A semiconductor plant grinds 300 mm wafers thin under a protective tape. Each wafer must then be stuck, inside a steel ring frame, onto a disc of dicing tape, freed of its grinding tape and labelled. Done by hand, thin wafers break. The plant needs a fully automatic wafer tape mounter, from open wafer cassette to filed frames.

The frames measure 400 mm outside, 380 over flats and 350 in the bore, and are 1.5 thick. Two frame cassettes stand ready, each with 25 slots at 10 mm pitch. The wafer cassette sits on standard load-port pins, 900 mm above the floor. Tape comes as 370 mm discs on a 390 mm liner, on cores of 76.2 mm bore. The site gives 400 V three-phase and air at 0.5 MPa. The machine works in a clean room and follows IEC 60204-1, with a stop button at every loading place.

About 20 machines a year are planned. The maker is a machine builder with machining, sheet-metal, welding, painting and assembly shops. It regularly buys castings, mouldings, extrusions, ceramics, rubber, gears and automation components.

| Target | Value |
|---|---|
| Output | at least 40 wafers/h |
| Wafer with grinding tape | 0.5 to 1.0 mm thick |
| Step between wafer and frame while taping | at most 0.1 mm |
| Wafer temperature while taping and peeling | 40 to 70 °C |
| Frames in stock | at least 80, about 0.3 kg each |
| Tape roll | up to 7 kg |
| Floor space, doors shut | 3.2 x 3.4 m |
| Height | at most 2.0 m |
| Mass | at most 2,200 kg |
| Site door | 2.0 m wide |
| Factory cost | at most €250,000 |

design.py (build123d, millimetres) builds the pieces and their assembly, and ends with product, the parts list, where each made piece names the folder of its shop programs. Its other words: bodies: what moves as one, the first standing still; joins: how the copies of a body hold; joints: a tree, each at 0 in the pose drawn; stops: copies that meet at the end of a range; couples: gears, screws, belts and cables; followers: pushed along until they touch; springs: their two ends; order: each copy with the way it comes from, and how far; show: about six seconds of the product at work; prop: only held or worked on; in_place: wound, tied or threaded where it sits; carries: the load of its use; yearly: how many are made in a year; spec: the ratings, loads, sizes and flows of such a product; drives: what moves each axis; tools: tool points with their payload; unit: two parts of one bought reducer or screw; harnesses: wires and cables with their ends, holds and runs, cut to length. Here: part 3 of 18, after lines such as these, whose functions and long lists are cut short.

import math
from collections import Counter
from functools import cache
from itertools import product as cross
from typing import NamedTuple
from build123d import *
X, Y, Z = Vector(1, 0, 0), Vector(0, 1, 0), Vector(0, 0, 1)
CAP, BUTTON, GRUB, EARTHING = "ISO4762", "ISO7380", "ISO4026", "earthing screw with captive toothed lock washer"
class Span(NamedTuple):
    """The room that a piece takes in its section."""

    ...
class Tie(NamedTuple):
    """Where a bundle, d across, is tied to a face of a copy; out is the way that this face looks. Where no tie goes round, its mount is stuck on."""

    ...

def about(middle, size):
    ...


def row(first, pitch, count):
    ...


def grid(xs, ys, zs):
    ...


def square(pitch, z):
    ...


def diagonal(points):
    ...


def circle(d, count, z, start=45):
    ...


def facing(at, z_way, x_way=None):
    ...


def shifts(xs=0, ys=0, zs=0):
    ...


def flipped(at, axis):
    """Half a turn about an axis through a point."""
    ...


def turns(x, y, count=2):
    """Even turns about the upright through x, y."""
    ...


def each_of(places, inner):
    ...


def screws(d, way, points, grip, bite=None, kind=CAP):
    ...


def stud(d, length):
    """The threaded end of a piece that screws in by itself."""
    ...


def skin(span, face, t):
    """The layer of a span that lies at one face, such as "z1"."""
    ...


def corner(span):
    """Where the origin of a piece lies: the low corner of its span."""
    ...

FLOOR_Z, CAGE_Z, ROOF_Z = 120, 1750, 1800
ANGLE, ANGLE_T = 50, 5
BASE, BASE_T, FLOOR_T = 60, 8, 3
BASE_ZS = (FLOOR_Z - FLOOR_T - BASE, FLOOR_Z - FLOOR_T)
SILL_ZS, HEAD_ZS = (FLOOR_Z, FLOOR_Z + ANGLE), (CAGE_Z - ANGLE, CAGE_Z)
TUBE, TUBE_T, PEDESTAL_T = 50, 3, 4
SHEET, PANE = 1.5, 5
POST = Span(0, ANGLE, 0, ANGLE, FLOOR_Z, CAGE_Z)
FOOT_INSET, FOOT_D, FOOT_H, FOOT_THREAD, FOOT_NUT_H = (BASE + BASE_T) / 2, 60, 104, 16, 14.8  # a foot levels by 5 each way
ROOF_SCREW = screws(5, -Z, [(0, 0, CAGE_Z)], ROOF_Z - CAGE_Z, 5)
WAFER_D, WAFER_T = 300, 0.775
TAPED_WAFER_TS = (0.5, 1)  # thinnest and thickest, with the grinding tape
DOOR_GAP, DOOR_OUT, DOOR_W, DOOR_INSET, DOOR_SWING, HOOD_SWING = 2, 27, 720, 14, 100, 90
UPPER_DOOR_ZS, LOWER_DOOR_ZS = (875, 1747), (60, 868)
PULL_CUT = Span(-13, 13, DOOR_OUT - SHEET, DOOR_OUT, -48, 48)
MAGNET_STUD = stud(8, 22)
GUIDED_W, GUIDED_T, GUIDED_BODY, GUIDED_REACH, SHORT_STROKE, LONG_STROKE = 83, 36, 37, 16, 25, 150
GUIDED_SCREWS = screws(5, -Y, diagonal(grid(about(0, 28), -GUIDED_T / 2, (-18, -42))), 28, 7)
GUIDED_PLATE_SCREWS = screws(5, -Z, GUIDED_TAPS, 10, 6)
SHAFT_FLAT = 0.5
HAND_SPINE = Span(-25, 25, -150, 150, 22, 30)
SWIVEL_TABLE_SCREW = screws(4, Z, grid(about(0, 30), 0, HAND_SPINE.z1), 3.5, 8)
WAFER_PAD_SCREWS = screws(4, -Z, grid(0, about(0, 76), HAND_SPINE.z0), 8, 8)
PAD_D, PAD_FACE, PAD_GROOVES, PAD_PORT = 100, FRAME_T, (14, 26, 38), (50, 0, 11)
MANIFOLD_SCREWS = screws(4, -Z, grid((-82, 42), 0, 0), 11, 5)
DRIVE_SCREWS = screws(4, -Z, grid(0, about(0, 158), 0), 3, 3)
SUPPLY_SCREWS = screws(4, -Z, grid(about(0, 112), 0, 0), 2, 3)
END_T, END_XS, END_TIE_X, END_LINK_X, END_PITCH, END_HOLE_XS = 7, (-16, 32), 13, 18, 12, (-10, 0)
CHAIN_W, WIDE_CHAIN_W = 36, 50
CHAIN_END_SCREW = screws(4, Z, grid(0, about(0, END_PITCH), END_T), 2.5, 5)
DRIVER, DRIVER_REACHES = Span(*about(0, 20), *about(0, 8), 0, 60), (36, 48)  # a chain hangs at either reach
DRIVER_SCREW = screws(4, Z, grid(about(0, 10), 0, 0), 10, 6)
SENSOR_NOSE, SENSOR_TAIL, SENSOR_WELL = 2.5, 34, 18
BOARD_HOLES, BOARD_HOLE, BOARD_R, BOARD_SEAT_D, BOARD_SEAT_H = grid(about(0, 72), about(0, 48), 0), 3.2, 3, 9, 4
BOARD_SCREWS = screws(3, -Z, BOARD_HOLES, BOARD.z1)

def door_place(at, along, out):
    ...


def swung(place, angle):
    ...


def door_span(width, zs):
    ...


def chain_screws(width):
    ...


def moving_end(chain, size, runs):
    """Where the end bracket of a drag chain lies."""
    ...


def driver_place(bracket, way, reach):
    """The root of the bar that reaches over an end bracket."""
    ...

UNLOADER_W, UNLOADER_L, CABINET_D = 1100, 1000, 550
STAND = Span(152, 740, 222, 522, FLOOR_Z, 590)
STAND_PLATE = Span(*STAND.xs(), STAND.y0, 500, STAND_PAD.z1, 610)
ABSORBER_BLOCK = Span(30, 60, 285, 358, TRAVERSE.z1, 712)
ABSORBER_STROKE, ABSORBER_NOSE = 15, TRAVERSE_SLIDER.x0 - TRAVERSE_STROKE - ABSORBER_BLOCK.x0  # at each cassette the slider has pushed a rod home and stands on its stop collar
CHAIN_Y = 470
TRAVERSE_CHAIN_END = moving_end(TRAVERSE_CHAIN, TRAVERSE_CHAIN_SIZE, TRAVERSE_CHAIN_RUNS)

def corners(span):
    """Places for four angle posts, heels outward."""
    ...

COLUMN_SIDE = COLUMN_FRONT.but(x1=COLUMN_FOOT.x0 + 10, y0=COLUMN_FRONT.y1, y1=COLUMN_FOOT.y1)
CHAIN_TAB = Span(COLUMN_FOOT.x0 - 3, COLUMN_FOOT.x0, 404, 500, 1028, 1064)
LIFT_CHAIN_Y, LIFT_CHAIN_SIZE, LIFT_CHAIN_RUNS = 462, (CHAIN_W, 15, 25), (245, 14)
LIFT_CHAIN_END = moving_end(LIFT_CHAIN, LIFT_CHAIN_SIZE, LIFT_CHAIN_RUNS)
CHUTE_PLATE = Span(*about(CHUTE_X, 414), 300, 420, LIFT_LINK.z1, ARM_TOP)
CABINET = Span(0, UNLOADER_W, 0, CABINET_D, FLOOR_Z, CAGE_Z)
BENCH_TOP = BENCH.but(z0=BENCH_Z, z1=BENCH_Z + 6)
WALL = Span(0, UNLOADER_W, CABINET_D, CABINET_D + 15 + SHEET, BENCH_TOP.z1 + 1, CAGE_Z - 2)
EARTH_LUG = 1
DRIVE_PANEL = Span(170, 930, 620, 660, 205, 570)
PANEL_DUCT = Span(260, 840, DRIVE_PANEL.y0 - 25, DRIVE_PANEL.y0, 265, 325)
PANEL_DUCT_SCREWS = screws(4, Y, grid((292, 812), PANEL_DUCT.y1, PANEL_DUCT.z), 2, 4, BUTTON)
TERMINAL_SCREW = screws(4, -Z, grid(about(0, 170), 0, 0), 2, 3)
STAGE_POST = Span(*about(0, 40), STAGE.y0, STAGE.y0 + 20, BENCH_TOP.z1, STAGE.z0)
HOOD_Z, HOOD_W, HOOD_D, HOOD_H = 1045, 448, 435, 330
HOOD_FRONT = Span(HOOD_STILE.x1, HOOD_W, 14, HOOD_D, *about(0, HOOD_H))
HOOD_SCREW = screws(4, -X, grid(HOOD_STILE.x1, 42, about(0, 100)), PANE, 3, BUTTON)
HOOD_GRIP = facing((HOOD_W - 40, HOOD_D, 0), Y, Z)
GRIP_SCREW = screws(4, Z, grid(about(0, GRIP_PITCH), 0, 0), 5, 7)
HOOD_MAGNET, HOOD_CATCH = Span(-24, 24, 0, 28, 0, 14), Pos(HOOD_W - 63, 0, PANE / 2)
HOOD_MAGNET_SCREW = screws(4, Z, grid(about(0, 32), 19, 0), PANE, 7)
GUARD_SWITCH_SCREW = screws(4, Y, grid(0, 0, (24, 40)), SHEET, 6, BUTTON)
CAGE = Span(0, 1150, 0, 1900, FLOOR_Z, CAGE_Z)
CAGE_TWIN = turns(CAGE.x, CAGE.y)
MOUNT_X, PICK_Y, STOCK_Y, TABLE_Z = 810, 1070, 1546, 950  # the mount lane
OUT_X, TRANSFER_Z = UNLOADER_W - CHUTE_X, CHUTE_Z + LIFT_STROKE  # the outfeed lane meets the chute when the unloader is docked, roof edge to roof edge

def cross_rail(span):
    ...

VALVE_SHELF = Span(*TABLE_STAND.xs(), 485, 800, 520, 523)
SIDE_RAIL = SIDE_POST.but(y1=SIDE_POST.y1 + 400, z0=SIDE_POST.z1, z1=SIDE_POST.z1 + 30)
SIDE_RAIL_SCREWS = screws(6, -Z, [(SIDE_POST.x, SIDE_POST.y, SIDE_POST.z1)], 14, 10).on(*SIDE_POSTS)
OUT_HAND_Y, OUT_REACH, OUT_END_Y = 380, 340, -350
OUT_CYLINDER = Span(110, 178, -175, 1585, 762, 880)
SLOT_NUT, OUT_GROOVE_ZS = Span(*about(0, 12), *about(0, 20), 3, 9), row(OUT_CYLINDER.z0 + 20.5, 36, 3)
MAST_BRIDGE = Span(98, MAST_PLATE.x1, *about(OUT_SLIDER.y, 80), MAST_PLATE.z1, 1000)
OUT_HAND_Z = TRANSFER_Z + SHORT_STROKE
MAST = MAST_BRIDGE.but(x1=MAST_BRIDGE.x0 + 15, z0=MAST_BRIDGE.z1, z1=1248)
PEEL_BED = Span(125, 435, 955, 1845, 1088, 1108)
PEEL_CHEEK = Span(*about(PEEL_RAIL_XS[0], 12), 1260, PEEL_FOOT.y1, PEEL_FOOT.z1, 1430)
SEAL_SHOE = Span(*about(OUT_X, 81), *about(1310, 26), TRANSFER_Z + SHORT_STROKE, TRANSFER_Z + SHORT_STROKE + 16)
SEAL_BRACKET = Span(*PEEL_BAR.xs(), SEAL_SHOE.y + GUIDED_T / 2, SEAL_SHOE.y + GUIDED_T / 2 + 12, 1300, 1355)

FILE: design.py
SEAL_BRACKET_SCREWS = screws(6, X, grid(PEEL_CHEEK.x1, SEAL_BRACKET.y, SEAL_BRACKET.zs(10)), 12, 12).on(*turns(OUT_X, SEAL_BRACKET.y))
SEAL_HEATER_L = 60
SEAL_HEATER = facing((OUT_X - 33, SEAL_SHOE.y + 8, SEAL_SHOE.z0 + 6), X)
SEAL_EARTH = screws(5, Y, [(OUT_X - 18, SEAL_SHOE.y0, SEAL_SHOE.z)], EARTH_LUG, 5, EARTHING)
SEAL_GRUB = screws(5, Y, [(OUT_X, SEAL_SHOE.y0 + 13, SEAL_SHOE.z0 + 6)], 0, 5, GRUB)
SEAL_CUTOUT, CUTOUT_STUD, CUTOUT_D, CUTOUT_H = facing((OUT_X + 18, SEAL_SHOE.y0, SEAL_SHOE.z + 1), -Y), stud(4, 5), 11, 9  # it cuts off the shoe's heater by itself
PEEL_CHAIN = facing((PEEL_CHEEK.x1 + DRIVER_REACHES[1], 1520, PEEL_BED.z1), Z, Y)
PEEL_CHAIN_SIZE, PEEL_CHAIN_RUNS = (CHAIN_W, 20, 75), (275, 20)
PEEL_CHAIN_SCREWS = chain_screws(PEEL_CHAIN_SIZE[0]).on(PEEL_CHAIN)
PEEL_CHAIN_END = moving_end(PEEL_CHAIN, PEEL_CHAIN_SIZE, PEEL_CHAIN_RUNS)
PEEL_DRIVER = driver_place(PEEL_CHAIN_END, X, DRIVER_REACHES[1])
PEEL_END_SCREWS, PEEL_DRIVER_SCREWS = CHAIN_END_SCREW.on(PEEL_CHAIN_END), DRIVER_SCREW.on(PEEL_DRIVER)
PEEL_WAY = Span(180, 230, 1290, 1420, *PEEL_BED.zs())

# ---------------------------------------------------------------- Mounter: cage and overhead transfer

CAGE_POSTS = corners(CAGE)
CAGE_END_SILL = Span(*CAGE.xs(ANGLE), 0, ANGLE, *SILL_ZS)
CAGE_END_RAILS = CAGE_TWIN + each_of(CAGE_TWIN, [flipped((CAGE.x, CAGE.y, (FLOOR_Z + CAGE_Z) / 2), Y)])  # a sill, turned over, is a head rail
# On site the unloader's base is bolted to two tapped blocks on the mounter's, through distance sleeves of 24; bolts and sleeves travel loose
DOCK_BLOCK_XS, DOCK_Z = about(UNLOADER_W / 2, 880), BASE_ZS[1] - STAGE_POST.x1  # the blocks on the base are the stages' posts, laid down
DOCK_BLOCKS = [Pos(x, 0, DOCK_Z) * Rot(0, 90, 0) * Pos(0, -STAGE_POST.y1, -STAGE_POST.z) for x in DOCK_BLOCK_XS]
DOCK_BOLT = screws(8, Y, [(0, STAGE_POST.y0, STAGE_POST.z)], 0)
TWIN_CATCH, TWIN_CATCHES = Span(*about(0, 208), 0, 24, -16, -2), shifts((712, 976), 0, HEAD_ZS[0])
TWIN_CATCH_SCREW = screws(4, -Y, grid(TWIN_CATCH.xs(10), ANGLE_T, 14), 2, 4)
TWIN_CATCH_SCREWS = TWIN_CATCH_SCREW.on(*TWIN_CATCHES)
CAGE_SIDE_SILL = Span(0, ANGLE, *CAGE.ys(ANGLE), *SILL_ZS)
CAGE_SIDE_RAILS = CAGE_TWIN + each_of(CAGE_TWIN, [flipped((CAGE.x, CAGE.y, (FLOOR_Z + CAGE_Z) / 2), X)])
MULLION = POST.but(z0=SILL_ZS[1], z1=HEAD_ZS[0])
SIDE_MULLION_Y, REAR_MULLION_X = 750, 385
MULLIONS = [*each_of(CAGE_TWIN, [Pos(0, SIDE_MULLION_Y) * Rot(0, 0, -90)]), Pos(REAR_MULLION_X, CAGE.y1) * Rot(0, 0, -90)]
POST_NOTCH = Span(12, 2 * ANGLE, 0, ANGLE_T, 810, 1070)
MULLION_NOTCH = Span(0, ANGLE_T, 6, 2 * ANGLE, 875, 1108)  # the frame arm's chain passes with 8 to spare, its end bracket with 6
GUARD_RAIL = Span(REAR_MULLION_X + ANGLE_T, CAGE.x1 - ANGLE_T, CAGE.y1 - 45, CAGE.y1 - ANGLE_T, 1020, 1060)
GUARD_NOTCH = Span(975, 1060, GUARD_RAIL.y0 - 20, GUARD_RAIL.y1 - 11, GUARD_RAIL.z1 - 12, GUARD_RAIL.z1)
ROOF_RAIL = Span(*CAGE.xs(ANGLE_T), 0, TUBE, CAGE_Z - ANGLE_T - TUBE, CAGE_Z - ANGLE_T)
ROOF_RAILS = shifts(ys=(908, 1475))
PRINTER = Span(445, 570, 90, 590, 1330, 1715)
PRINTER_DATA, PRINTER_INLET, READER_PLUG = Span(495, 550, PRINTER.y0 - 22, PRINTER.y0, 1405, 1450), (508, PRINTER.y0, 1360), Span(525, 560, PRINTER.y0 - 12, PRINTER.y0, 1485, 1510)
PRINTER_BACK = Span(PRINTER.x1, 602, 135, 560, PRINTER.z0, 1690)
KEY_PAD = Span(PRINTER.x0 - 8, PRINTER.x0, 410, 515, 1615, 1712)
PRINTER_BRIDGE, PRINTER_BRIDGE_ZS = Span(*about(462, 8), PRINTER.y1, PRINTER.y1 + 4, *about(0, 14)), (1600, 1440)  # for cable ties
PRINTER_RAIL = ROOF_RAIL.but(z0=PRINTER.z1)
PRINTER_RAILS = shifts(ys=(130, 500))
PRINTER_SCREW = screws(5, -Z, grid(PRINTER.xs(22), PRINTER_RAIL.y, PRINTER.z1), TUBE_T, 9)
PRINTER_SCREWS = PRINTER_SCREW.on(*PRINTER_RAILS)
PANEL_RAIL = Span(CAGE.x1 - ANGLE_T, CAGE.x1, CAGE.y1 - SIDE_MULLION_Y + ANGLE, CAGE.y1 - ANGLE, 1120, 1200)
HANDOVER_X, OVERHEAD_X = -220, 760
OVERHEAD_BEAM = Span(-310, 955, 958, 970, 1465, ROOF_RAIL.z1 - 4)
BEAM_HANGER_XS = (150, 520)
OVERHEAD_UNIT = Span(*OVERHEAD_BEAM.xs(), OVERHEAD_BEAM.y1, 1020, 1478, 1622)
OVERHEAD_UNIT_SCREWS = screws(6, -Y, grid(OVERHEAD_UNIT.xs(280), OVERHEAD_UNIT.y0, OVERHEAD_UNIT.zs(11)), 15, 10)
OVERHEAD_SLIDER = Span(*about(OVERHEAD_X, 130), OVERHEAD_UNIT.y1 + 0.05, 1032, *OVERHEAD_UNIT.zs(22))
OVERHEAD_PLATE = Span(OVERHEAD_X - 72, OVERHEAD_X + 115, OVERHEAD_SLIDER.y1, PICK_Y - GUIDED_T / 2, 1495, 1618)
OVERHEAD_PLATE_SCREWS = screws(6, -Y, grid(about(OVERHEAD_X, 104), OVERHEAD_PLATE.y0, OVERHEAD_SLIDER.zs(18)), 15, 10)
OVERHEAD_HAND_Z = TRANSFER_Z
OVERHEAD_HAND = Pos(OVERHEAD_X, PICK_Y, OVERHEAD_HAND_Z)
# The swivel unit turns the hand a quarter turn, to set the frame's direction in the cassette; in the hand's axes
SWIVEL, SWIVEL_TABLE_D, SWIVEL_SHAFT_D = Span(*about(0, 126), *about(0, 48), 64, 106), 44, 20
SWIVEL_PORTS = grid(SWIVEL.x1, -10, (78, 94))
SWIVEL_SCREW = screws(5, Z, grid(about(0, 70), 0, SWIVEL.z1), 10, 6)
OVERHEAD_RODS = facing((OVERHEAD_X, PICK_Y, OVERHEAD_HAND_Z + SWIVEL.z1 + GUIDED_REACH), -Z, -X)
OVERHEAD_CYLINDER = OVERHEAD_RODS * Pos(0, 0, -LONG_STROKE)
OVERHEAD_CYLINDER_SCREWS, SWIVEL_SCREWS = GUIDED_SCREWS.on(OVERHEAD_CYLINDER), SWIVEL_SCREW.on(OVERHEAD_HAND)
OVERHEAD_HAND_SCREWS, OVERHEAD_PAD_SCREWS = SWIVEL_TABLE_SCREW.on(OVERHEAD_HAND), WAFER_PAD_SCREWS.on(OVERHEAD_HAND)
OVERHEAD_CHAIN = facing((440, OVERHEAD_PLATE.y0 - DRIVER_REACHES[0], OVERHEAD_UNIT.z1), Z, X)
OVERHEAD_CHAIN_SIZE, OVERHEAD_CHAIN_RUNS = (CHAIN_W, 16, 22), (515, 75)
OVERHEAD_CHAIN_SCREWS = chain_screws(OVERHEAD_CHAIN_SIZE[0]).on(OVERHEAD_CHAIN)
OVERHEAD_LUG = OVERHEAD_PLATE.but(x0=OVERHEAD_X + 72, x1=OVERHEAD_X + 188, z0=OVERHEAD_PLATE.z1, z1=1698)
OVERHEAD_CHAIN_END = moving_end(OVERHEAD_CHAIN, OVERHEAD_CHAIN_SIZE, OVERHEAD_CHAIN_RUNS)
OVERHEAD_DRIVER = driver_place(OVERHEAD_CHAIN_END, -Y, DRIVER_REACHES[0])
OVERHEAD_END_SCREWS, OVERHEAD_DRIVER_SCREWS = CHAIN_END_SCREW.on(OVERHEAD_CHAIN_END), DRIVER_SCREW.on(OVERHEAD_DRIVER)
IONISER = Pos(705, 1500, ROOF_RAIL.z0)
IONISER_TILT = Pos(0, 0, -138) * Rot(0, -15, 0)
IONISER_SCREW = screws(5, Z, grid(about(0, 30), 0, 0), 2, 4)
IONISER_SCREWS = IONISER_SCREW.on(IONISER)
DOOR_SWITCH = Span(575, 640, *GUARD_RAIL.ys(3), GUARD_RAIL.z1, 1150)
DOOR_SWITCH_SCREWS = screws(5, -Z, grid(DOOR_SWITCH.xs(10), DOOR_SWITCH.y, DOOR_SWITCH.z0), 30, 5)
KEY_SLOT = Span(*about(DOOR_SWITCH.x1 - 22, 9), DOOR_SWITCH.y, DOOR_SWITCH.y1, DOOR_SWITCH.z0 + 6, DOOR_SWITCH.z0 + 24)
TAPE_SWITCH = Pos(SIDE_RAIL.x, 600, SIDE_RAIL.z1) * Rot(0, 0, -90) * Pos(DOOR_SWITCH.x, DOOR_SWITCH.y, DOOR_SWITCH.z0).inverse()
TAPE_SWITCH_SCREWS = DOOR_SWITCH_SCREWS.on(TAPE_SWITCH)

# ---------------------------------------------------------------- Mounter: label printer

LABEL_PLATE = Span(PRINTER.x0 - 10, PRINTER.x0, 125, PRINTER.y1, 1332, 1525)
LABEL_PLATE_SCREWS = screws(5, X, grid(PRINTER.x0, (145, 470), LABEL_PLATE.zs(10)) + grid(PRINTER.x0, 145, 1440) + grid(PRINTER.x0, (205, 235), 1504), 10, 6)
LABEL_PINS = [(LABEL_PLATE.x0, y, z) for y, z in ((331, 1505), (293, 1452), (243, 1345), (344, 1345), (380, 1400))]
# On three of the pins the web runs between the shoulder and a tight acetal collar that is slid to its width; a spare collar is parked further out
LABEL_PIN_D, LABEL_SHOULDER, LABEL_COLLAR_D, LABEL_COLLAR_W, LABEL_COLLAR_GRIP = 12, 2.5, 20, 8, 0.08
LABEL_COLLARS = [facing(LABEL_PINS[pin], -X) * Pos(0, 0, out) for pin, out in ((0, 33.5), (4, 33.5), (1, 33.5), (1, 76))]
LABEL_SPINDLES = [(LABEL_PLATE.x0, 435, 1488), (LABEL_PLATE.x0, 205, 1410)]
RIBBON_SPINDLE, LABEL_ROLL_AT = (PRINTER.x0, 382, 1578), (PRINTER.x0, 224, 1632)
LABEL_ROLL = facing(LABEL_ROLL_AT, -X, Z)
PRINTER_STUDS = stud(8, 9).on(LABEL_ROLL)
LABEL_DRUM_ZS, LABEL_KEEPER_Z, LABEL_DRUM_PLAY = (12, 84), 112, 0.3  # the drum turns on its shaft and carries the label roll, in line with print head, edge and pad; none is loaded
LABEL_KEEPER_SCREW = screws(8, -Z, [(0, 0, LABEL_KEEPER_Z)], 8, 8)
LABEL_KEEPER_SCREWS = LABEL_KEEPER_SCREW.on(LABEL_ROLL)
LABEL_READER = Span(315, LABEL_PLATE.x0, 158, 192, 1350, 1388)
LABEL_READER_SCREWS = screws(4, X, grid(LABEL_PLATE.x0, LABEL_READER.ys(-7), LABEL_READER.z), 2, 6)

# Labels are 30 across the web and 8 long. At the label stop the pad's nose lies over the frame's ring, 163 from its middle; it stops short and blows the label on
LABEL_W, LABEL_L, LABEL_Y, LABEL_OFFSET = 30, 8, 506, 163
TAMP_PAD = Span(*about(LABEL_PLATE.x0 - GUIDED_T / 2, LABEL_W), *about(525, 81), OUT_HAND_Z + 1 + SHORT_STROKE, 1342)
TAMP_NOSE = Span(*TAMP_PAD.xs(), *about(LABEL_Y, LABEL_L), *TAMP_PAD.zs())
TAMP_PORT = (TAMP_PAD.x0, LABEL_Y, TAMP_PAD.z1 - 7)
LABEL_EDGE_D, LABEL_EDGE_L = 20, 36  # the liner folds round it, and the label runs on under the pad
LABEL_EDGE_AT = (LABEL_PLATE.x0, TAMP_NOSE.y0 - 0.5 - LABEL_EDGE_D / 2, TAMP_PAD.z0 - 0.5)
LABEL_TAB = LABEL_PLATE.but(y0=LABEL_EDGE_AT[1] - 20, y1=LABEL_EDGE_AT[1] + 20, z0=LABEL_EDGE_AT[2] - 15, z1=LABEL_PLATE.z0 + 10)
# The print engine's platen draws the web under its head to the edge; two shafts with slip clutches wind up ribbon and liner, and a braked third pays out the ribbon
PLATEN_D, REWIND_D, REWIND_STUD = 16, 14, stud(8, 9)
PRINT_FRAME = Span(LABEL_PLATE.x0, PRINTER.x0 + 20, 426, LABEL_TAB.y0 - 2, LABEL_EDGE_AT[2] - 18, PRINTER.z0 + 1)
PRINT_HEAD = Span(LABEL_PLATE.x0 - LABEL_EDGE_L, LABEL_PLATE.x0, *about(PRINT_FRAME.y, 26), LABEL_EDGE_AT[2] + 0.1, LABEL_EDGE_AT[2] + 20)
PLATEN = facing((LABEL_PLATE.x0, PRINT_FRAME.y, LABEL_EDGE_AT[2] - PLATEN_D / 2), -X)
REWINDERS = [facing(point, -X) for point in (*LABEL_SPINDLES, RIBBON_SPINDLE)]
TAMP_CYLINDER = facing((TAMP_PAD.x, TAMP_PAD.y, TAMP_PAD.z1 + GUIDED_REACH), -Z, -Y)
TAMP_CYLINDER_SCREWS, TAMP_PAD_SCREWS = GUIDED_SCREWS.on(TAMP_CYLINDER), GUIDED_PLATE_SCREWS.on(TAMP_CYLINDER)
# The label stop: a stopper cylinder puts its rod in the way of a shock absorber on the mast, and the air holds the absorber's collar against it
LABEL_STATION, STOPPER_STROKE, STOPPER_ROD_D, STOPPER_Z = LABEL_Y - LABEL_OFFSET - OUT_HAND_Y, 30, 25, 940
MAST_DOG = Span(118, 152, MAST.y1 - ABSORBER_BLOCK.size[0], MAST.y1, STOPPER_Z - 20, MAST_BRIDGE.z0)
LABEL_ABSORBER = facing((MAST_DOG.x, MAST_DOG.y1, STOPPER_Z), -Y)
STOPPER = Span(18, OUT_CYLINDER.x0 - 12, *about(MAST_DOG.y1 - ABSORBER_NOSE + LABEL_STATION - STOPPER_ROD_D / 2, 54), *about(STOPPER_Z, 54))
STOPPER_ROD, STOPPER_PORTS = facing((STOPPER.x1, STOPPER.y, STOPPER_Z), X), grid(STOPPER.xs(18), STOPPER.y, STOPPER.z0)
STOPPER_PLATE = Span(STOPPER.x1, OUT_CYLINDER.x0, *about(STOPPER.y, 100), OUT_CYLINDER.z0 + 8, STOPPER.z1 + 5)
STOPPER_SCREWS = screws(5, X, grid(STOPPER.x1, STOPPER.ys(7), STOPPER.zs(7)), 60, 10)
STOPPER_PLATE_SCREWS = screws(5, X, grid(OUT_CYLINDER.x0, STOPPER_PLATE.ys(12), OUT_GROOVE_ZS), 12, 8)  # the stop is set along the slots

# ---------------------------------------------------------------- Mounter: control cabinet, doors and roof

CONTROL_PANEL = Span(CAGE.x1, CAGE.x1 + 30, 1200, 1880, 1172, 1743)
CONTROL_SCREW_ZS = (1186, 1725)
CONTROL_PANEL_SCREWS = screws(5, -X, grid(CAGE.x1, CONTROL_PANEL.ys(60), CONTROL_SCREW_ZS), 2, 5)
CONTROL_COVER = Span(CAGE.x1 + 3, CAGE.x1 + 240, *CONTROL_PANEL.ys(), *CONTROL_PANEL.zs(-SHEET))
CABLE_ENTRIES = {1240: 14, 1465: 26, 1520: 28, 1575: 26}  # y and width of the notch for each bundle in the cover's floor, which a rubber strip seals
CABLE_SEAL = Span(CAGE.x1 + 2, CAGE.x1 + 50, 1215, 1610, CONTROL_PANEL.z0, CONTROL_PANEL.z0 + 5)
CONTROL_CAP = CONTROL_COVER.but(y0=CONTROL_COVER.y0 - SHEET, y1=CONTROL_COVER.y0)
CONTROL_CAPS = shifts(ys=(0, CONTROL_COVER.size[1] + SHEET))
CONTROL_COVER_SCREWS = screws(4, Y, grid(CAGE.x1 + 18, CONTROL_PANEL.y0, CONTROL_PANEL.zs(80)), SHEET, 5, BUTTON).on(*turns(CAGE.x1 + 18, CONTROL_PANEL.y))


def on_panel(ys, z):
    return [facing(point, X, Y) for point in grid(CAGE.x1 + 2, ys, z)]


MOUNTER_DRIVES, CONTROLLER = on_panel((1290, 1420), 1610), on_panel(1715, 1620)
SWITCHGEAR, CONTROL_SUPPLIES, CONTROL_TERMINALS = on_panel(1340, 1420), on_panel((1570, 1720), 1420), on_panel((1340, 1700), 1260)
MOUNTER_DRIVE_SCREWS, CONTROL_SUPPLY_SCREWS = DRIVE_SCREWS.on(*MOUNTER_DRIVES), SUPPLY_SCREWS.on(*CONTROL_SUPPLIES)
PANEL_SPARES = (1250, 1480), (1315, 1455), (1330, 1305), (1350, 1515), (1430, 1390), (1510, 1305), (1555, 1555), (1600, 1450), (1620, 1305), (1685, 1260)  # M4, for optional gear
ISOLATOR_AT, ISOLATOR_SHAFT_D = (-60, 0, 75), 8  # its handle stands outside the cover
ISOLATOR = SWITCHGEAR[0] * Pos(*ISOLATOR_AT)
ISOLATOR_REACH = CONTROL_COVER.x1 - ISOLATOR.position.X
CONTROL_RAIL_SCREWS = TERMINAL_SCREW.on(*CONTROLLER, *SWITCHGEAR, *CONTROL_TERMINALS)
MOUNTER_EARTH = screws(5, -X, [(CAGE.x1, 1228, CONTROL_SCREW_ZS[0])], 2 + EARTH_LUG, 5, EARTHING)
TRIPLE_SOCKETS = row(-25, 25, 3), row(-45, 45, 3)  # an axis in each column: motor, encoder, and above them supply, bus in, bus out
LANE_DUCT = Span(PANEL_RAIL.x0 - 25, PANEL_RAIL.x0, 1226, 1226 + PANEL_DUCT.size[0], 1112, 1172)  # cut to the same length as the unloader's
LANE_DUCT_PLACE = Pos(LANE_DUCT.x0, LANE_DUCT.y1, LANE_DUCT.z0) * Rot(0, 0, -90)
LANE_DUCT_SCREWS = PANEL_DUCT_SCREWS.on(LANE_DUCT_PLACE * corner(PANEL_DUCT).inverse())
UPPER_DOOR, LOWER_DOOR = door_span(DOOR_W, UPPER_DOOR_ZS), door_span(DOOR_W, LOWER_DOOR_ZS)
UPPER_Z, LOWER_Z, DOOR_OPEN = sum(UPPER_DOOR_ZS) / 2, sum(LOWER_DOOR_ZS) / 2, 90
UPPER_HINGES, LOWER_HINGES = shifts(zs=about(0, 400)), shifts(zs=about(0, 470))
DOOR_WINDOW = Span(175, 490, *PULL_CUT.ys(), *UPPER_DOOR.zs(150))
DOOR_PANE = Span(*DOOR_WINDOW.xs(-15), PULL_CUT.y0 - PANE, PULL_CUT.y0, *DOOR_WINDOW.zs(-15))
DOOR_PULL = Pos(DOOR_W - 85, 0)
SIDE_DOOR, SIDE_LOWER_DOOR = (door_place((0, DOOR_INSET, z), Y, -X) for z in (UPPER_Z, LOWER_Z))
STOCK_DOOR, STOCK_LOWER_DOOR = (door_place((CAGE.x1 - DOOR_INSET, CAGE.y1, z), -X, Y) for z in (UPPER_Z, LOWER_Z))
TAPE_DOOR = door_place((CAGE.x1, CAGE.y1 - SIDE_MULLION_Y + DOOR_INSET, UPPER_Z), -Y, X)
# The outer side is shut by the tape door and a narrow door, both of which pass over the transformer box, and by a screwed panel
TAPE_DOOR_ZS = (482, UPPER_DOOR_ZS[1])
TAPE_DOOR_PAN, TAPE_HINGES = UPPER_DOOR.but(z0=TAPE_DOOR_ZS[0] - UPPER_Z), shifts(zs=(-640, 200))
LANE_DOOR_PAN, LANE_DOOR_Z = door_span(426, TAPE_DOOR_ZS), sum(TAPE_DOOR_ZS) / 2
LANE_DOOR, LANE_HINGES, LANE_PULL = door_place((CAGE.x1, DOOR_INSET, LANE_DOOR_Z), Y, X), shifts(zs=about(0, 900)), Pos(LANE_DOOR_PAN.x1 - 85, 0)
OPEN_LANE_DOOR = swung(LANE_DOOR, DOOR_SWING)
LANE_CATCH = facing((CAGE.x1, 400, 1722), X)
TAPE_STOP = facing((LANE_DOOR_PAN.x1 - 85, DOOR_OUT, 250), Y)  # on the narrow door, beside the tape unit
# One angled key serves both door switches: its short leg enters at the stocker, its long leg at the tape unit
KEY_W, KEY_T, KEY_TIP = 14, 3, Pos(KEY_SLOT.x, KEY_SLOT.y0 + 2, KEY_SLOT.z)
KEY_TIPS = (TAPE_DOOR.inverse() * TAPE_SWITCH * KEY_TIP).position, (STOCK_DOOR.inverse() * KEY_TIP).position
KEY_LEGS = [PULL_CUT.y0 - tip.Y for tip in KEY_TIPS]
TAPE_KEY = swung(TAPE_DOOR, DOOR_OPEN) * facing(KEY_TIPS[0], X, -Y) * Pos(-KEY_LEGS[0], -KEY_W / 2)
STOCK_KEY = swung(STOCK_DOOR, DOOR_OPEN) * facing(KEY_TIPS[1], X, Z) * Pos(-KEY_W / 2, -KEY_LEGS[1])
UPPER_CATCH, LOWER_CATCH = Pos(0, 0, 1722 - UPPER_Z), Pos(0, 0, 148 - LOWER_Z)
CATCH_SEAT = facing((600, 0, 0), Y, X)
MOUNTER_CATCHES = [UPPER_CATCH * door * CATCH_SEAT for door in (SIDE_DOOR, TAPE_DOOR, STOCK_DOOR)] + [LOWER_CATCH * door * CATCH_SEAT for door in (SIDE_LOWER_DOOR, STOCK_LOWER_DOOR)]
MOUNTER_CATCH_STUDS = MAGNET_STUD.on(*MOUNTER_CATCHES, LANE_CATCH)
PANEL_T, PANEL_ZS, PANEL_SCREW_ZS = 2, (LOWER_DOOR_ZS[0], UPPER_DOOR_ZS[1]), (148, 1722)
REAR_PANEL = Span(2, 410, CAGE.y1, CAGE.y1 + PANEL_T, *PANEL_ZS)
REAR_PANEL_SCREWS = screws(4, -Y, grid(REAR_PANEL.xs(70), CAGE.y1, PANEL_SCREW_ZS), PANEL_T, 5, BUTTON)
REAR_STOP = facing((REAR_PANEL.x, REAR_PANEL.y1, 1500), Y)
SIDE_PANEL = Span(CAGE.x1, CAGE.x1 + PANEL_T, 690, CAGE.y1 - 2, PANEL_ZS[0], CONTROL_COVER.z0 - 1)
SIDE_PANEL_SCREWS = screws(4, -X, grid(CAGE.x1, (730, 1825), PANEL_SCREW_ZS[0]) + grid(CAGE.x1, PANEL_RAIL.ys(20), 1135), PANEL_T, 5, BUTTON)
CABLE_HOOD = Span(SIDE_PANEL.x1, SIDE_PANEL.x1 + 110, 1270, 1790, 760, SIDE_PANEL.z1)  # over the bundles that leave the control cabinet
MOUNTER_ROOF = Span(*CAGE.xs(-DOOR_OUT), -22, CAGE.y1 + DOOR_OUT, CAGE_Z + 1, ROOF_Z)
MOUNTER_SPACERS = shifts(row(CAGE.x - 400, 400, 3), 25) + shifts(about(CAGE.x, 800), CAGE.y1 - 25)
MIDDLE_SPACERS = shifts(CAGE.xs(25), MOUNTER_ROOF.y + 30)  # beside the slits in the roof's flanges
ROOF_BATTEN = Pos(CAGE.x + TUBE / 2, 560, ROOF_RAIL.z1) * Rot(0, 0, 90)  # a third rail lies lengthwise under the middle of the sheet
MOUNTER_ROOF_SCREWS = ROOF_SCREW.on(*MOUNTER_SPACERS, *MIDDLE_SPACERS)
POWER_BOX = Span(1200, 1650, -300, 710, 40, 470)
SITE_COIL_AT, SITE_COIL_D, SITE_COIL_TURNS, SITE_COIL_PITCH = (1368, 412), 220, 3, 13  # the site cable lies coiled on the box

# ---------------------------------------------------------------- Wafer loader, in the mounter's axes

LOADER = Span(-1150, 0, SIDE_MULLION_Y, CAGE.y1, FLOOR_Z, CAGE_Z)
LOADER_TWIN, LOADER_SIDES = turns(LOADER.x, LOADER.y), turns(LOADER.x, LOADER.y, 4)
ROBOT_X, ROBOT_Z = -760, FLOOR_Z + 15
LOADER_BASE_SIDE = Span(LOADER.x0, LOADER.x0 + BASE, *LOADER.ys(), *BASE_ZS)
LOADER_BASE_END = Span(*LOADER.xs(BASE), LOADER.y0, LOADER.y0 + BASE, *BASE_ZS)
LOADER_FLOOR = Span(*LOADER.xs(1), *LOADER.ys(1), BASE_ZS[1], FLOOR_Z)
LOADER_FEET = shifts(LOADER.xs(FOOT_INSET), LOADER.ys(FOOT_INSET))
LOADER_SILL = Span(*LOADER.xs(ANGLE), LOADER.y0, LOADER.y0 + ANGLE, *SILL_ZS)
LOADER_HEAD = flipped((LOADER.x, 0, sum(PANEL_SCREW_ZS) / 2), Y)
LOADER_END_RAILS, LOADER_SIDE_RAILS = (places + each_of(places, [LOADER_HEAD]) for places in (LOADER_TWIN, LOADER_SIDES[1::2]))
DOCKING_SCREWS = screws(8, X, grid(0, LOADER.ys(250), PANEL_SCREW_ZS), ANGLE_T, 5)
LOADER_MULLIONS = [Pos(-REAR_MULLION_X, LOADER.y1) * Rot(0, 0, 180), Pos(LOADER.x0, 1200)]
LOADER_ROOF_RAIL = Pos(LOADER.x0, 1475)
ROBOT_BED = Span(*about(ROBOT_X, 280), *about(PICK_Y, 300), FLOOR_Z, ROBOT_Z)
ALIGNER_STAND = Span(*about(-876, 440), *about(1625, 440), FLOOR_Z, 926)
ALIGNER_STAND_TWIN = turns(ALIGNER_STAND.x, ALIGNER_STAND.y)
ALIGNER_CROSS_RAIL = cross_rail(ALIGNER_STAND)
LOADER_BEARERS = shifts(ys=tuple(y - BASE / 2 - LOADER.y0 for y in (*ROBOT_BED.ys(20), ALIGNER_STAND.y0 + TUBE / 2)))
LAMP_SHELF = Span(*ALIGNER_STAND.xs(), 1456, 1790, 520, 523)
LOADER_BOARD = Pos(-810, 1520, LAMP_SHELF.z1 + BOARD_SEAT_H)
LOADER_BOARD_SCREWS = BOARD_SCREWS.on(LOADER_BOARD)
ALIGNER_SIDE_RAILS = each_of(turns(ALIGNER_STAND.x, ALIGNER_STAND.y, 4)[::-2], shifts(zs=(0, LAMP_SHELF.z0 - ALIGNER_STAND.z1)))
LAMP_SUPPLY = Span(-914, -704, 1640, 1782, 597, 807)
LAMP_SUPPLY_SCREWS = screws(5, -Z, grid(about(LAMP_SUPPLY.x, 100), 1620, LAMP_SHELF.z1), 3, 4)
LOADER_BULKHEAD = Span(ALIGNER_STAND.x0 - 3, -920, 1800, 1888, 640, 852)
LOADER_BULKHEAD_SCREWS = screws(5, X, grid(ALIGNER_STAND.x0, ALIGNER_STAND.y1 - TUBE / 2, LOADER_BULKHEAD.zs(25)), 3, 4)
LOADER_UNIONS, LOADER_D_SUBS, LOADER_SOCKETS = (grid(x, LOADER_BULKHEAD.y1, zs) for x, zs in ((-962, row(703, 25, 5)), (-935, (818, 770)), (-935, (726, 696))))
D_SUB = Span(*about(0, 28), *about(0, 11), -10, 6)
LOADER_EARTH = screws(5, Y, [(-990, LOADER_BULKHEAD.y1 - 3, 665)], EARTH_LUG, 5, EARTHING)
ALIGNER_DECK = ALIGNER_STAND.but(x1=-595, y0=1302, y1=1838, z0=ALIGNER_STAND.z1, z1=ALIGNER_STAND.z1 + 10)
LOADER_MANIFOLDS = [Pos(-815, 1705, ALIGNER_DECK.z1), Pos(-950, 1660, ALIGNER_DECK.z1) * Rot(0, 0, 90)]
TUBE_COUPLER, COUPLER_THREAD, COUPLER_H = (-628, 1540, ALIGNER_DECK.z1), 36, 14
TIE_MOUNTS, MOUNT_STUD, MOUNT_H = shifts((-756, -888), 1815, ALIGNER_DECK.z1), stud(4, 6), 5
ALIGNER_DECK_SCREWS = screws(5, -Z, [(-735, 1828, ALIGNER_DECK.z1), (-690, 1810, ALIGNER_DECK.z1)], 0, 8)  # for cable clamps
DECK_WAYS = [(-630, 1800), (-975, 1775), (-797, 1508.5)]
REAR_BANK = Pos(-205, 0)  # the right manifold runs on to an input unit and a second bank of valves
LONG_MANIFOLD_SCREW = screws(4, -Z, grid((REAR_BANK.position.X - 82, 42), 0, 0), 11, 5)
LOADER_MANIFOLD_SCREWS, LONG_MANIFOLD_SCREWS = MANIFOLD_SCREWS.on(LOADER_MANIFOLDS[0]), LONG_MANIFOLD_SCREW.on(LOADER_MANIFOLDS[1])
# Pre-aligner
ALIGNER = Span(*about(-797, 200), 1400, 1617, 1030, 1184)
ALIGNER_TWIN = turns(ALIGNER.x, ALIGNER.y)
ALIGNER_PLATE = Span(*ALIGNER.xs(5), ALIGNER.y0, 1650, 1003, 1011)
ALIGNER_BASE = Span(*ALIGNER.xs(SHEET + 0.5), *ALIGNER.ys(SHEET), 1027, 1050)
ALIGNER_FEET = shifts(ALIGNER.xs(22), ALIGNER.ys(24))
ALIGNER_SCREWS = screws(5, -Z, [(0, 0, ALIGNER_DECK.z1)], ALIGNER.z0 - ALIGNER_DECK.z1, 6).on(*ALIGNER_FEET)
ALIGNER_END = skin(ALIGNER, "y0", SHEET)
ALIGNER_COVER = ALIGNER.inset(y=SHEET)
ALIGNER_COVER_SCREWS = screws(4, Y, grid(ALIGNER.xs(11), ALIGNER_END.y1, 1041), SHEET, 4, BUTTON).on(*ALIGNER_TWIN)
ALIGNER_MOUNT = Span(*about(ALIGNER.x, 80), *about(ALIGNER.y, 44), ALIGNER.z0, 1154)
ALIGNER_MOUNT_SCREWS = screws(5, Z, grid(ALIGNER_MOUNT.xs(6), ALIGNER.y, ALIGNER.z0), 3, 9)
ALIGNER_MOTOR = Pos(ALIGNER.x, ALIGNER.y, ALIGNER_MOUNT.z1 - 6)
STEPPER_SCREW = screws(3, -Z, diagonal(square(31, 0)), 4, 4)
STEPPER_SCREWS = STEPPER_SCREW.on(ALIGNER_MOTOR)
STEPPER_SHAFT_D, STEPPER_SHAFT_END, CHUCK_SHOULDER = 8, 50, 30
CHUCK_GRUB = screws(5, -X, [(STEPPER_SHAFT_D / 2 - SHAFT_FLAT + 5, 0, 42)], 0, 5, GRUB)
ALIGNER_GRUB = CHUCK_GRUB.on(ALIGNER_MOTOR)
STEPPER_INLET, STEPPER_LEAD = (0, 0, -66), (0, -14, -48)
CAMERA = Pos(ALIGNER.x + WAFER_D / 2, 1500, ROOF_RAIL.z0)
CAMERA_SCREW = screws(5, Z, grid(about(0, 70), 0, 0), 3, 4)
CAMERA_SCREWS = CAMERA_SCREW.on(CAMERA)
# Wafer presser, behind the aligner: its soft pad flattens a warped wafer until the chuck's vacuum holds, then rises and runs aside, out of the air that falls on the wafer
PRESSER_TRAVEL, PRESSER_STROKE, PRESSER_X, PRESSER_Y = 290, 75, -585, 1328
PRESSER_BEAM = Span(-1085, -470, *about(PRESSER_Y, 50), ALIGNER_PLATE.z0, 1067)  # the slide's base profile
PRESSER_POSTS = shifts((-1045, -660), PRESSER_BEAM.ys(12))
PRESSER_SLIDER = Span(*about(PRESSER_X, 110), *about(PRESSER_Y, 40), PRESSER_BEAM.z1 + 9, 1106)
PRESSER_SLIDE = Span(PRESSER_SLIDER.x0 - PRESSER_TRAVEL - 50, PRESSER_SLIDER.x1 + 50, *PRESSER_SLIDER.ys(2), PRESSER_BEAM.z1, 1101)
PRESSER_RAIL, PRESSER_BORE_D = Span(*PRESSER_SLIDE.xs(50), *about(PRESSER_Y, 24), PRESSER_BEAM.z1, PRESSER_BEAM.z1 + 14), 17
PRESSER_BORE_AT = (PRESSER_RAIL.x0, PRESSER_Y, PRESSER_RAIL.z1 + 10.5)
PRESSER_PORTS, PRESSER_REED = grid(PRESSER_SLIDE.x0, about(PRESSER_Y, 16), PRESSER_BORE_AT[2]), (PRESSER_SLIDE.x0 + 20, PRESSER_SLIDE.y1, PRESSER_SLIDE.z)
PRESSER_THREAD_Z = PRESSER_BEAM.z0 + 18  # the holes are plain below it
PRESSER_SLIDE_SCREWS = screws(5, Z, [(0, 0, PRESSER_THREAD_Z)], PRESSER_THREAD_Z - ALIGNER_DECK.z0).on(*PRESSER_POSTS)
PRESSER_CYLINDER = facing((PRESSER_X, PRESSER_SLIDER.y0 + GUIDED_T / 2, 1221), Z, X)
PRESSER_RODS = PRESSER_CYLINDER * Pos(0, 0, PRESSER_STROKE)
PRESSER_COLUMN = Span(-647, PRESSER_SLIDER.x1 - 5, PRESSER_SLIDER.y0 - 10, PRESSER_SLIDER.y0, PRESSER_SLIDER.z0 + 2, 1155)
PRESSER_MAST = PRESSER_COLUMN.but(x0=PRESSER_X - GUIDED_W / 2, x1=PRESSER_X + GUIDED_W / 2, z1=PRESSER_CYLINDER.position.Z)
PRESSER_LUG = Span(-666, PRESSER_MAST.x0 - 4, PRESSER_COLUMN.y0, 1354, PRESSER_SLIDER.z1 + 2, 1138)  # the lift's tubes are tied to it
PRESSER_COLUMN_SCREWS = screws(5, Y, grid(PRESSER_SLIDER.xs(15), PRESSER_SLIDER.y0, PRESSER_SLIDER.z), 10, 6)
PRESSER_CYLINDER_SCREWS, PRESSER_PLATE_SCREWS = GUIDED_SCREWS.on(PRESSER_CYLINDER), GUIDED_PLATE_SCREWS.on(PRESSER_RODS)
PRESSER_NOSE_AT, PRESSER_NOSE_D = (-677, 1309), 144  # x and z of the housing's round end
PRESSER_HOUSING = Span(-779, PRESSER_X + 52, PRESSER_SLIDER.y0 + 6, 1360, 1275, PRESSER_RODS.position.Z + GUIDED_REACH + 12)
PRESSER_NECK = PRESSER_HOUSING.but(x1=PRESSER_NOSE_AT[0], y1=1346, z0=1254, z1=1312)
PRESSER_ROOM = Span(*about(PRESSER_X, GUIDED_W + 10), PRESSER_HOUSING.y0, PRESSER_NECK.y1 + 2, 1200, PRESSER_RODS.position.Z + GUIDED_REACH)  # it sinks over the cylinder
WRIST_BLOCK = Span(PRESSER_HOUSING.x0 - 28, PRESSER_HOUSING.x0, PRESSER_HOUSING.y0, 1350, 1247, 1286)
WRIST_BLOCK_SCREWS = screws(5, X, grid(WRIST_BLOCK.x1, PRESSER_NECK.ys(8), WRIST_BLOCK.z1 - 17), WRIST_BLOCK.size[0], 7)
PRESSER_TIP = facing((ALIGNER.x, ALIGNER.y, WRIST_BLOCK.z1 + 1), -Z)  # at the end of the stroke its urethane head is squeezed on the wafer
# Wafer robot
ROBOT_SCREW = screws(8, -Z, circle(226, 3, 0, 0), 10, 8)
ROBOT_LINK, ROBOT_FOLD, ROBOT_BODY_H, ROBOT_RANGE, FORK_REACH, FORK_T = 180, 110, 715, (-75, 255), 290, 3
ROBOT = Pos(ROBOT_X, PICK_Y, ROBOT_Z)
ROBOT_SHOULDER = ROBOT * Pos(0, 0, ROBOT_BODY_H + 80) * Rot(0, 0, ROBOT_FOLD)
ROBOT_ELBOW = ROBOT_SHOULDER * Pos(ROBOT_LINK, 0, 34) * Rot(0, 0, -2 * ROBOT_FOLD)
ROBOT_WRIST = ROBOT_ELBOW * Pos(ROBOT_LINK, 0, 28) * Rot(0, 0, ROBOT_FOLD)
WRIST_H = 18
ROBOT_PANEL = Span(-50, 50, 80, 110, 315, 375)
ROBOT_SOCKETS = grid((-30, 0, 30), ROBOT_PANEL.y1, ROBOT_PANEL.z)  # supply, bus, vacuum
FORK_GAP, FORK_TINE, FORK_L = PAD_D / 2 + 4, 26, FORK_REACH + 95  # the tines pass the aligner's chuck and the hand-over pad on both sides
TINE_Y = FORK_GAP + FORK_TINE / 2
FORK_INLET, FORK_PORTS, FORK_COVER_T, FORK_CHANNEL = (73, 0), [(FORK_REACH - 100, 0), (FORK_L - 25, -TINE_Y), (FORK_L - 25, TINE_Y)], 0.5, 0.8
FORK_WAY = [FORK_INLET, FORK_PORTS[0], (FORK_REACH - 65, TINE_Y), FORK_PORTS[2]]
FORK_SCREW = screws(3, -Z, [(45, -14, WRIST_H), (45, 14, WRIST_H), (65, 0, WRIST_H)], FORK_T, 5)
FORK_SCREWS, ROBOT_SCREWS = FORK_SCREW.on(ROBOT_WRIST), ROBOT_SCREW.on(ROBOT)
# Ultraviolet chamber
UV_BASE = Span(-418, -60, *about(PICK_Y, 380), *ALIGNER_DECK.zs())
UV_LEGS = shifts(UV_BASE.xs(40), ROBOT_BED.ys(20))
HANDOVER_Z = TRANSFER_Z + 2 * PAD_FACE - TAPED_WAFER_TS[1] - 0.5  # the hard faces never clamp the wafer; the lips bridge the gap
UV_HOOD = Span(UV_BASE.x0, UV_BASE.x1 + 2, *UV_BASE.ys(-2), UV_BASE.z0, HANDOVER_Z - HAND_SPINE.z0)
UV_FRONT = UV_HOOD.but(x0=UV_HOOD.x0 - 2, x1=UV_HOOD.x0)
UV_SLIT = Span(*UV_FRONT.xs(), *about(PICK_Y, 336), *about(1008, 50))  # slit 300
UV_HOOD_SCREWS = screws(4, Y, grid(UV_BASE.xs(50), UV_BASE.y0, UV_BASE.z), 2, 6, BUTTON).on(*turns(UV_BASE.x, PICK_Y))
UV_LAMP = Span(-405, -315, *about(PICK_Y, 330), 1075, UV_HOOD.z1 - 2)
UV_LAMP_SCREWS = screws(4, -Z, grid(UV_LAMP.x, UV_LAMP.ys(30), UV_LAMP.z1), 2, 6, BUTTON)
UV_SOCKET, SHUTTER_PORTS = (UV_LAMP.x - 20, UV_LAMP.y1, 1150), grid((UV_LAMP.x + 12, UV_LAMP.x + 26), UV_LAMP.y1, 1150)
HANDOVER_PAD = Pos(HANDOVER_X, PICK_Y, HANDOVER_Z) * Rot(180, 0, 0)
HANDOVER_PAD_SCREWS = WAFER_PAD_SCREWS._replace(grip=2, length=8).on(HANDOVER_PAD)
# Port for an open 300 mm cassette, in which taped wafers come from the grinder; it has the pins of a load port, and no opener for closed pods
PORT_X = LOADER.x0 + 235
PORT_PLATE = Span(LOADER.x0, -34 - REAR_PANEL.size[0], LOADER.y0 - 6, LOADER.y0, *PANEL_ZS)
PORT_PLATE_SCREWS = screws(8, Y, grid(PORT_PLATE.xs(130), LOADER.y0, PANEL_SCREW_ZS), 6, 5)
PORT_Y, PORT_Z = 520, 900
PORT_STAGE = Span(*about(PORT_X, 440), 312, PORT_PLATE.y0, PORT_Z - 12, PORT_Z)
PORT_ARMS = [Pos(x, PORT_PLATE.y0, PORT_STAGE.z0) * Rot(0, 180, 0) * Pos(-SIDE_RAIL.x, -SIDE_RAIL.y1, -SIDE_RAIL.z0) for x in about(PORT_X, 330)]  # bars like the side guard's
PORT_STAGE_SCREWS = SIDE_RAIL_SCREWS.on(*PORT_ARMS)
PORT_PINS = [(PORT_X + x, PORT_Y + y, PORT_Z) for x, y in ((-115, 80), (115, 80), (0, -120))]  # load port
PORT_HOOD = door_place((PORT_X + HOOD_W / 2, PORT_PLATE.y0, 1075), -X, -Y)
PORT_HOOD_FRONT = HOOD_FRONT.but(z0=-170, z1=190)
PORT_LID = PORT_HOOD * Pos(0, 0, PORT_HOOD_FRONT.z1 + PANE / 2)
PORT_CATCH = PORT_LID * HOOD_CATCH
PORT_MAGNET_SCREWS = HOOD_MAGNET_SCREW.on(PORT_CATCH)
PORT_SWITCH_SCREWS = GUARD_SWITCH_SCREW._replace(kind=CAP, grip=6, length=16).on(PORT_CATCH)
PORT_SIDE = Span(PORT_STAGE.x0 - PANE, PORT_STAGE.x0 + 30, PORT_STAGE.y0 + 4, PORT_PLATE.y0, PORT_STAGE.z0 - 6, 1263)  # the far wall stands still, so that the hood swings clear of the cassette
PORT_SIDE_SCREWS = screws(4, Y, grid(PORT_SIDE.x1 - 12, PORT_PLATE.y0, (940, 1230)), PANE, 3, BUTTON)
PORT_SIDE_FOOT_SCREW = screws(4, X, [(PORT_STAGE.x0, PORT_SIDE.y0 + 40, PORT_STAGE.z)], PANE, 6)
PORT_HOOD_SENSOR, CARRIER_SENSOR = (PORT_X + HOOD_W / 2 - 1, PORT_PLATE.y0 + SENSOR_NOSE, 1075), (PORT_X, PORT_Y + 100, PORT_Z - SENSOR_NOSE)
PORT_WAY = (PORT_X, PORT_PLATE.y0, 820)
PORT_HOOD_SCREWS, PORT_GRIP_SCREWS = HOOD_SCREW.on(PORT_HOOD), GRIP_SCREW.on(PORT_HOOD * HOOD_GRIP)
LOADER_FRONT = Pos(PORT_PLATE.x1 + 2 + REAR_PANEL.x1, LOADER.y0 + REAR_PANEL.y0) * Rot(0, 0, 180)
PORT_STOP, LOADER_FRONT_SCREWS = LOADER_FRONT * REAR_STOP, REAR_PANEL_SCREWS.on(LOADER_FRONT)
LOADER_WALL = Span(LOADER.x0 - PANEL_T, LOADER.x0, *LOADER.ys(), *PANEL_ZS)
LOADER_WALL_SCREWS = screws(4, X, grid(LOADER.x0, LOADER.ys(150), PANEL_SCREW_ZS), PANEL_T, 5, BUTTON)
LOADER_REAR = Pos(-REAR_PANEL.x0 - REAR_PANEL.x1, 0)
LOADER_REAR_SCREWS = REAR_PANEL_SCREWS.on(LOADER_REAR)
LOADER_DOOR, LOADER_LOWER_DOOR = (door_place((LOADER.x0 + DOOR_INSET, LOADER.y1, z), X, Y) for z in (UPPER_Z, LOWER_Z))
LOADER_CATCHES = [UPPER_CATCH * LOADER_DOOR * CATCH_SEAT, LOWER_CATCH * LOADER_LOWER_DOOR * CATCH_SEAT]
LOADER_CATCH_STUDS = MAGNET_STUD.on(*LOADER_CATCHES)
LOADER_ROOF = Span(LOADER.x0 - 4, MOUNTER_ROOF.x0 - 1, LOADER.y0 - 8, MOUNTER_ROOF.y1, *MOUNTER_ROOF.zs())
LOADER_SPACERS = shifts(LOADER.xs(250), LOADER.ys(25))
LOADER_ROOF_SCREWS = ROOF_SCREW.on(*LOADER_SPACERS)

# ---------------------------------------------------------------- Cable ties


def ties(name, on, out, d, *places, stuck=False):
    """Ties on one face, numbered in turn; each place is a point of the face and the way that the bundle runs there."""
    return {f"{name} {k}" if len(places) > 1 else name: Tie(on, at, along, out, d, stuck) for k, (at, along) in enumerate(places, 1)}


def lying(along, points):
    return [(point, along) for point in points]


def on_floor(x, y):
    return x, y, FLOOR_Z


def behind(chain):
    return tuple((chain * Pos(-12, 0)).position)


def under(bracket):
    """Where the bundle is tied in the end bracket of a chain."""
    return tuple((bracket * Pos(END_TIE_X, 0)).position)


CONTROL_FACE_X, LOW_RAIL_Z = CAGE.x1 + 2, VALVE_SHELF.z0 - TUBE / 2
PANEL_FACE_Y, POST_FACE_X, POST_FACE_Y = DRIVE_PANEL.y0 + 3, CABINET.x1 - ANGLE_T, CABINET.y1 - ANGLE_T
MULLION_FACE_Y, LOADER_RAIL_YS = LOADER_MULLIONS[1].position.Y + ANGLE_T, row(LOADER_ROOF_RAIL.position.Y, TUBE / 2, 3)
TIES = {
    # Unloader
    **ties("trunk", "Unloader floor-1", Z, 17, ((850, 440, FLOOR_Z), X), ((600, 425, FLOOR_Z), X), ((310, 385, FLOOR_Z), X), ((330, 665, FLOOR_Z), X)),
    **ties("door corner", "Unloader floor-1", Z, 9, ((1068, 290, FLOOR_Z), Y), stuck=True),
    **ties("servo floor", "Unloader floor-1", Z, 11, ((265, 740, FLOOR_Z), Y)),
    **ties("pusher tubes", "Unloader floor-1", Z, 7, ((797, 290, FLOOR_Z), Y), ((600, 340, FLOOR_Z), X), ((380, 320, FLOOR_Z), X)),
    **ties("traverse tubes", "Unloader floor-1", Z, 10, ((828, 290, FLOOR_Z), Y)),
    **ties("panel", "Drive panel-1", Y, 17, *lying(Z, grid(470, PANEL_FACE_Y, (335, 540)))),
    **ties("panel mains", "Drive panel-1", Y, 7, ((215, PANEL_FACE_Y, 330), Z)),
    **ties("bench", "Bench top-1", -Z, 15, ((410, 700, BENCH_TOP.z0), X)),
    **ties("bench right", "Bench top-1", -Z, 4, ((680, 670, BENCH_TOP.z0), X)),
    **ties("bench left", "Bench top-1", -Z, 9, ((265, 650, BENCH_TOP.z0), X)),
    **ties("bench edge", "Bench top-1", Z, 6, ((225, 600, BENCH_TOP.z1), X), stuck=True),
    **ties("stand leg", "Stand leg-4", X, 13, ((STAND.x0 + ANGLE_T, 488, 370), Z)),
    **ties("stand end", "Stand leg-2", X, 10, ((STAND.x1, 255, 440), Z)),
    **ties("chain foot", "Stand plate-1", Z, 16, ((360, CHAIN_Y, STAND_PLATE.z1), X)),

    **ties("chain head", "Wide chain end-1", -Z, 16, (under(TRAVERSE_CHAIN_END), X)),
    **ties("column foot", "Column side-1", -X, 13, *lying(Y, grid(COLUMN_SIDE.x0, (385, 295), 792))),
    **ties("column edge", "Column side-1", -X, 4, *lying(Z, grid(COLUMN_SIDE.x0, 285, (956, 1066, 1195)))),
    **ties("tab back", "Chain tab-1", -X, 8, ((CHAIN_TAB.x0, 431, 1040), Z)),
    **ties("tab", "Chain tab-1", X, 8, ((CHAIN_TAB.x1, LIFT_CHAIN_Y, 1056), -Z)),
    **ties("link", "Chain end-1", -X, 8, (under(LIFT_CHAIN_END), -Z)),
    **ties("chute", "Chute plate-1", Z, 8, ((665, 407, CHUTE_PLATE.z1), X)),
    **ties("rear post", "Corner post-3", -Y, 10, *lying(Z, grid(1062, POST_FACE_Y, (380, 680, 960, 1220))), stuck=True),
    **ties("riser", "Corner post-3", -X, 12, *lying(Z, grid(POST_FACE_X, 518, row(520, 220, 4))), stuck=True),
    **ties("left post", "Corner post-4", -Y, 6, ((42, POST_FACE_Y, 970), Z), stuck=True),
    **ties("hood wall", "Cassette wall-1", -Y, 7, *lying(X, grid((440, 140), WALL.y1 - SHEET, 1385)), stuck=True),
    **ties("near post", "Corner post-4", X, 7, *lying(Z, grid(ANGLE_T, 520, (1280, 1020, 800, 560, 280))), stuck=True),
    **ties("near floor", "Unloader floor-1", Z, 4, *lying(Y, grid(75, (190, 400), FLOOR_Z)), stuck=True),
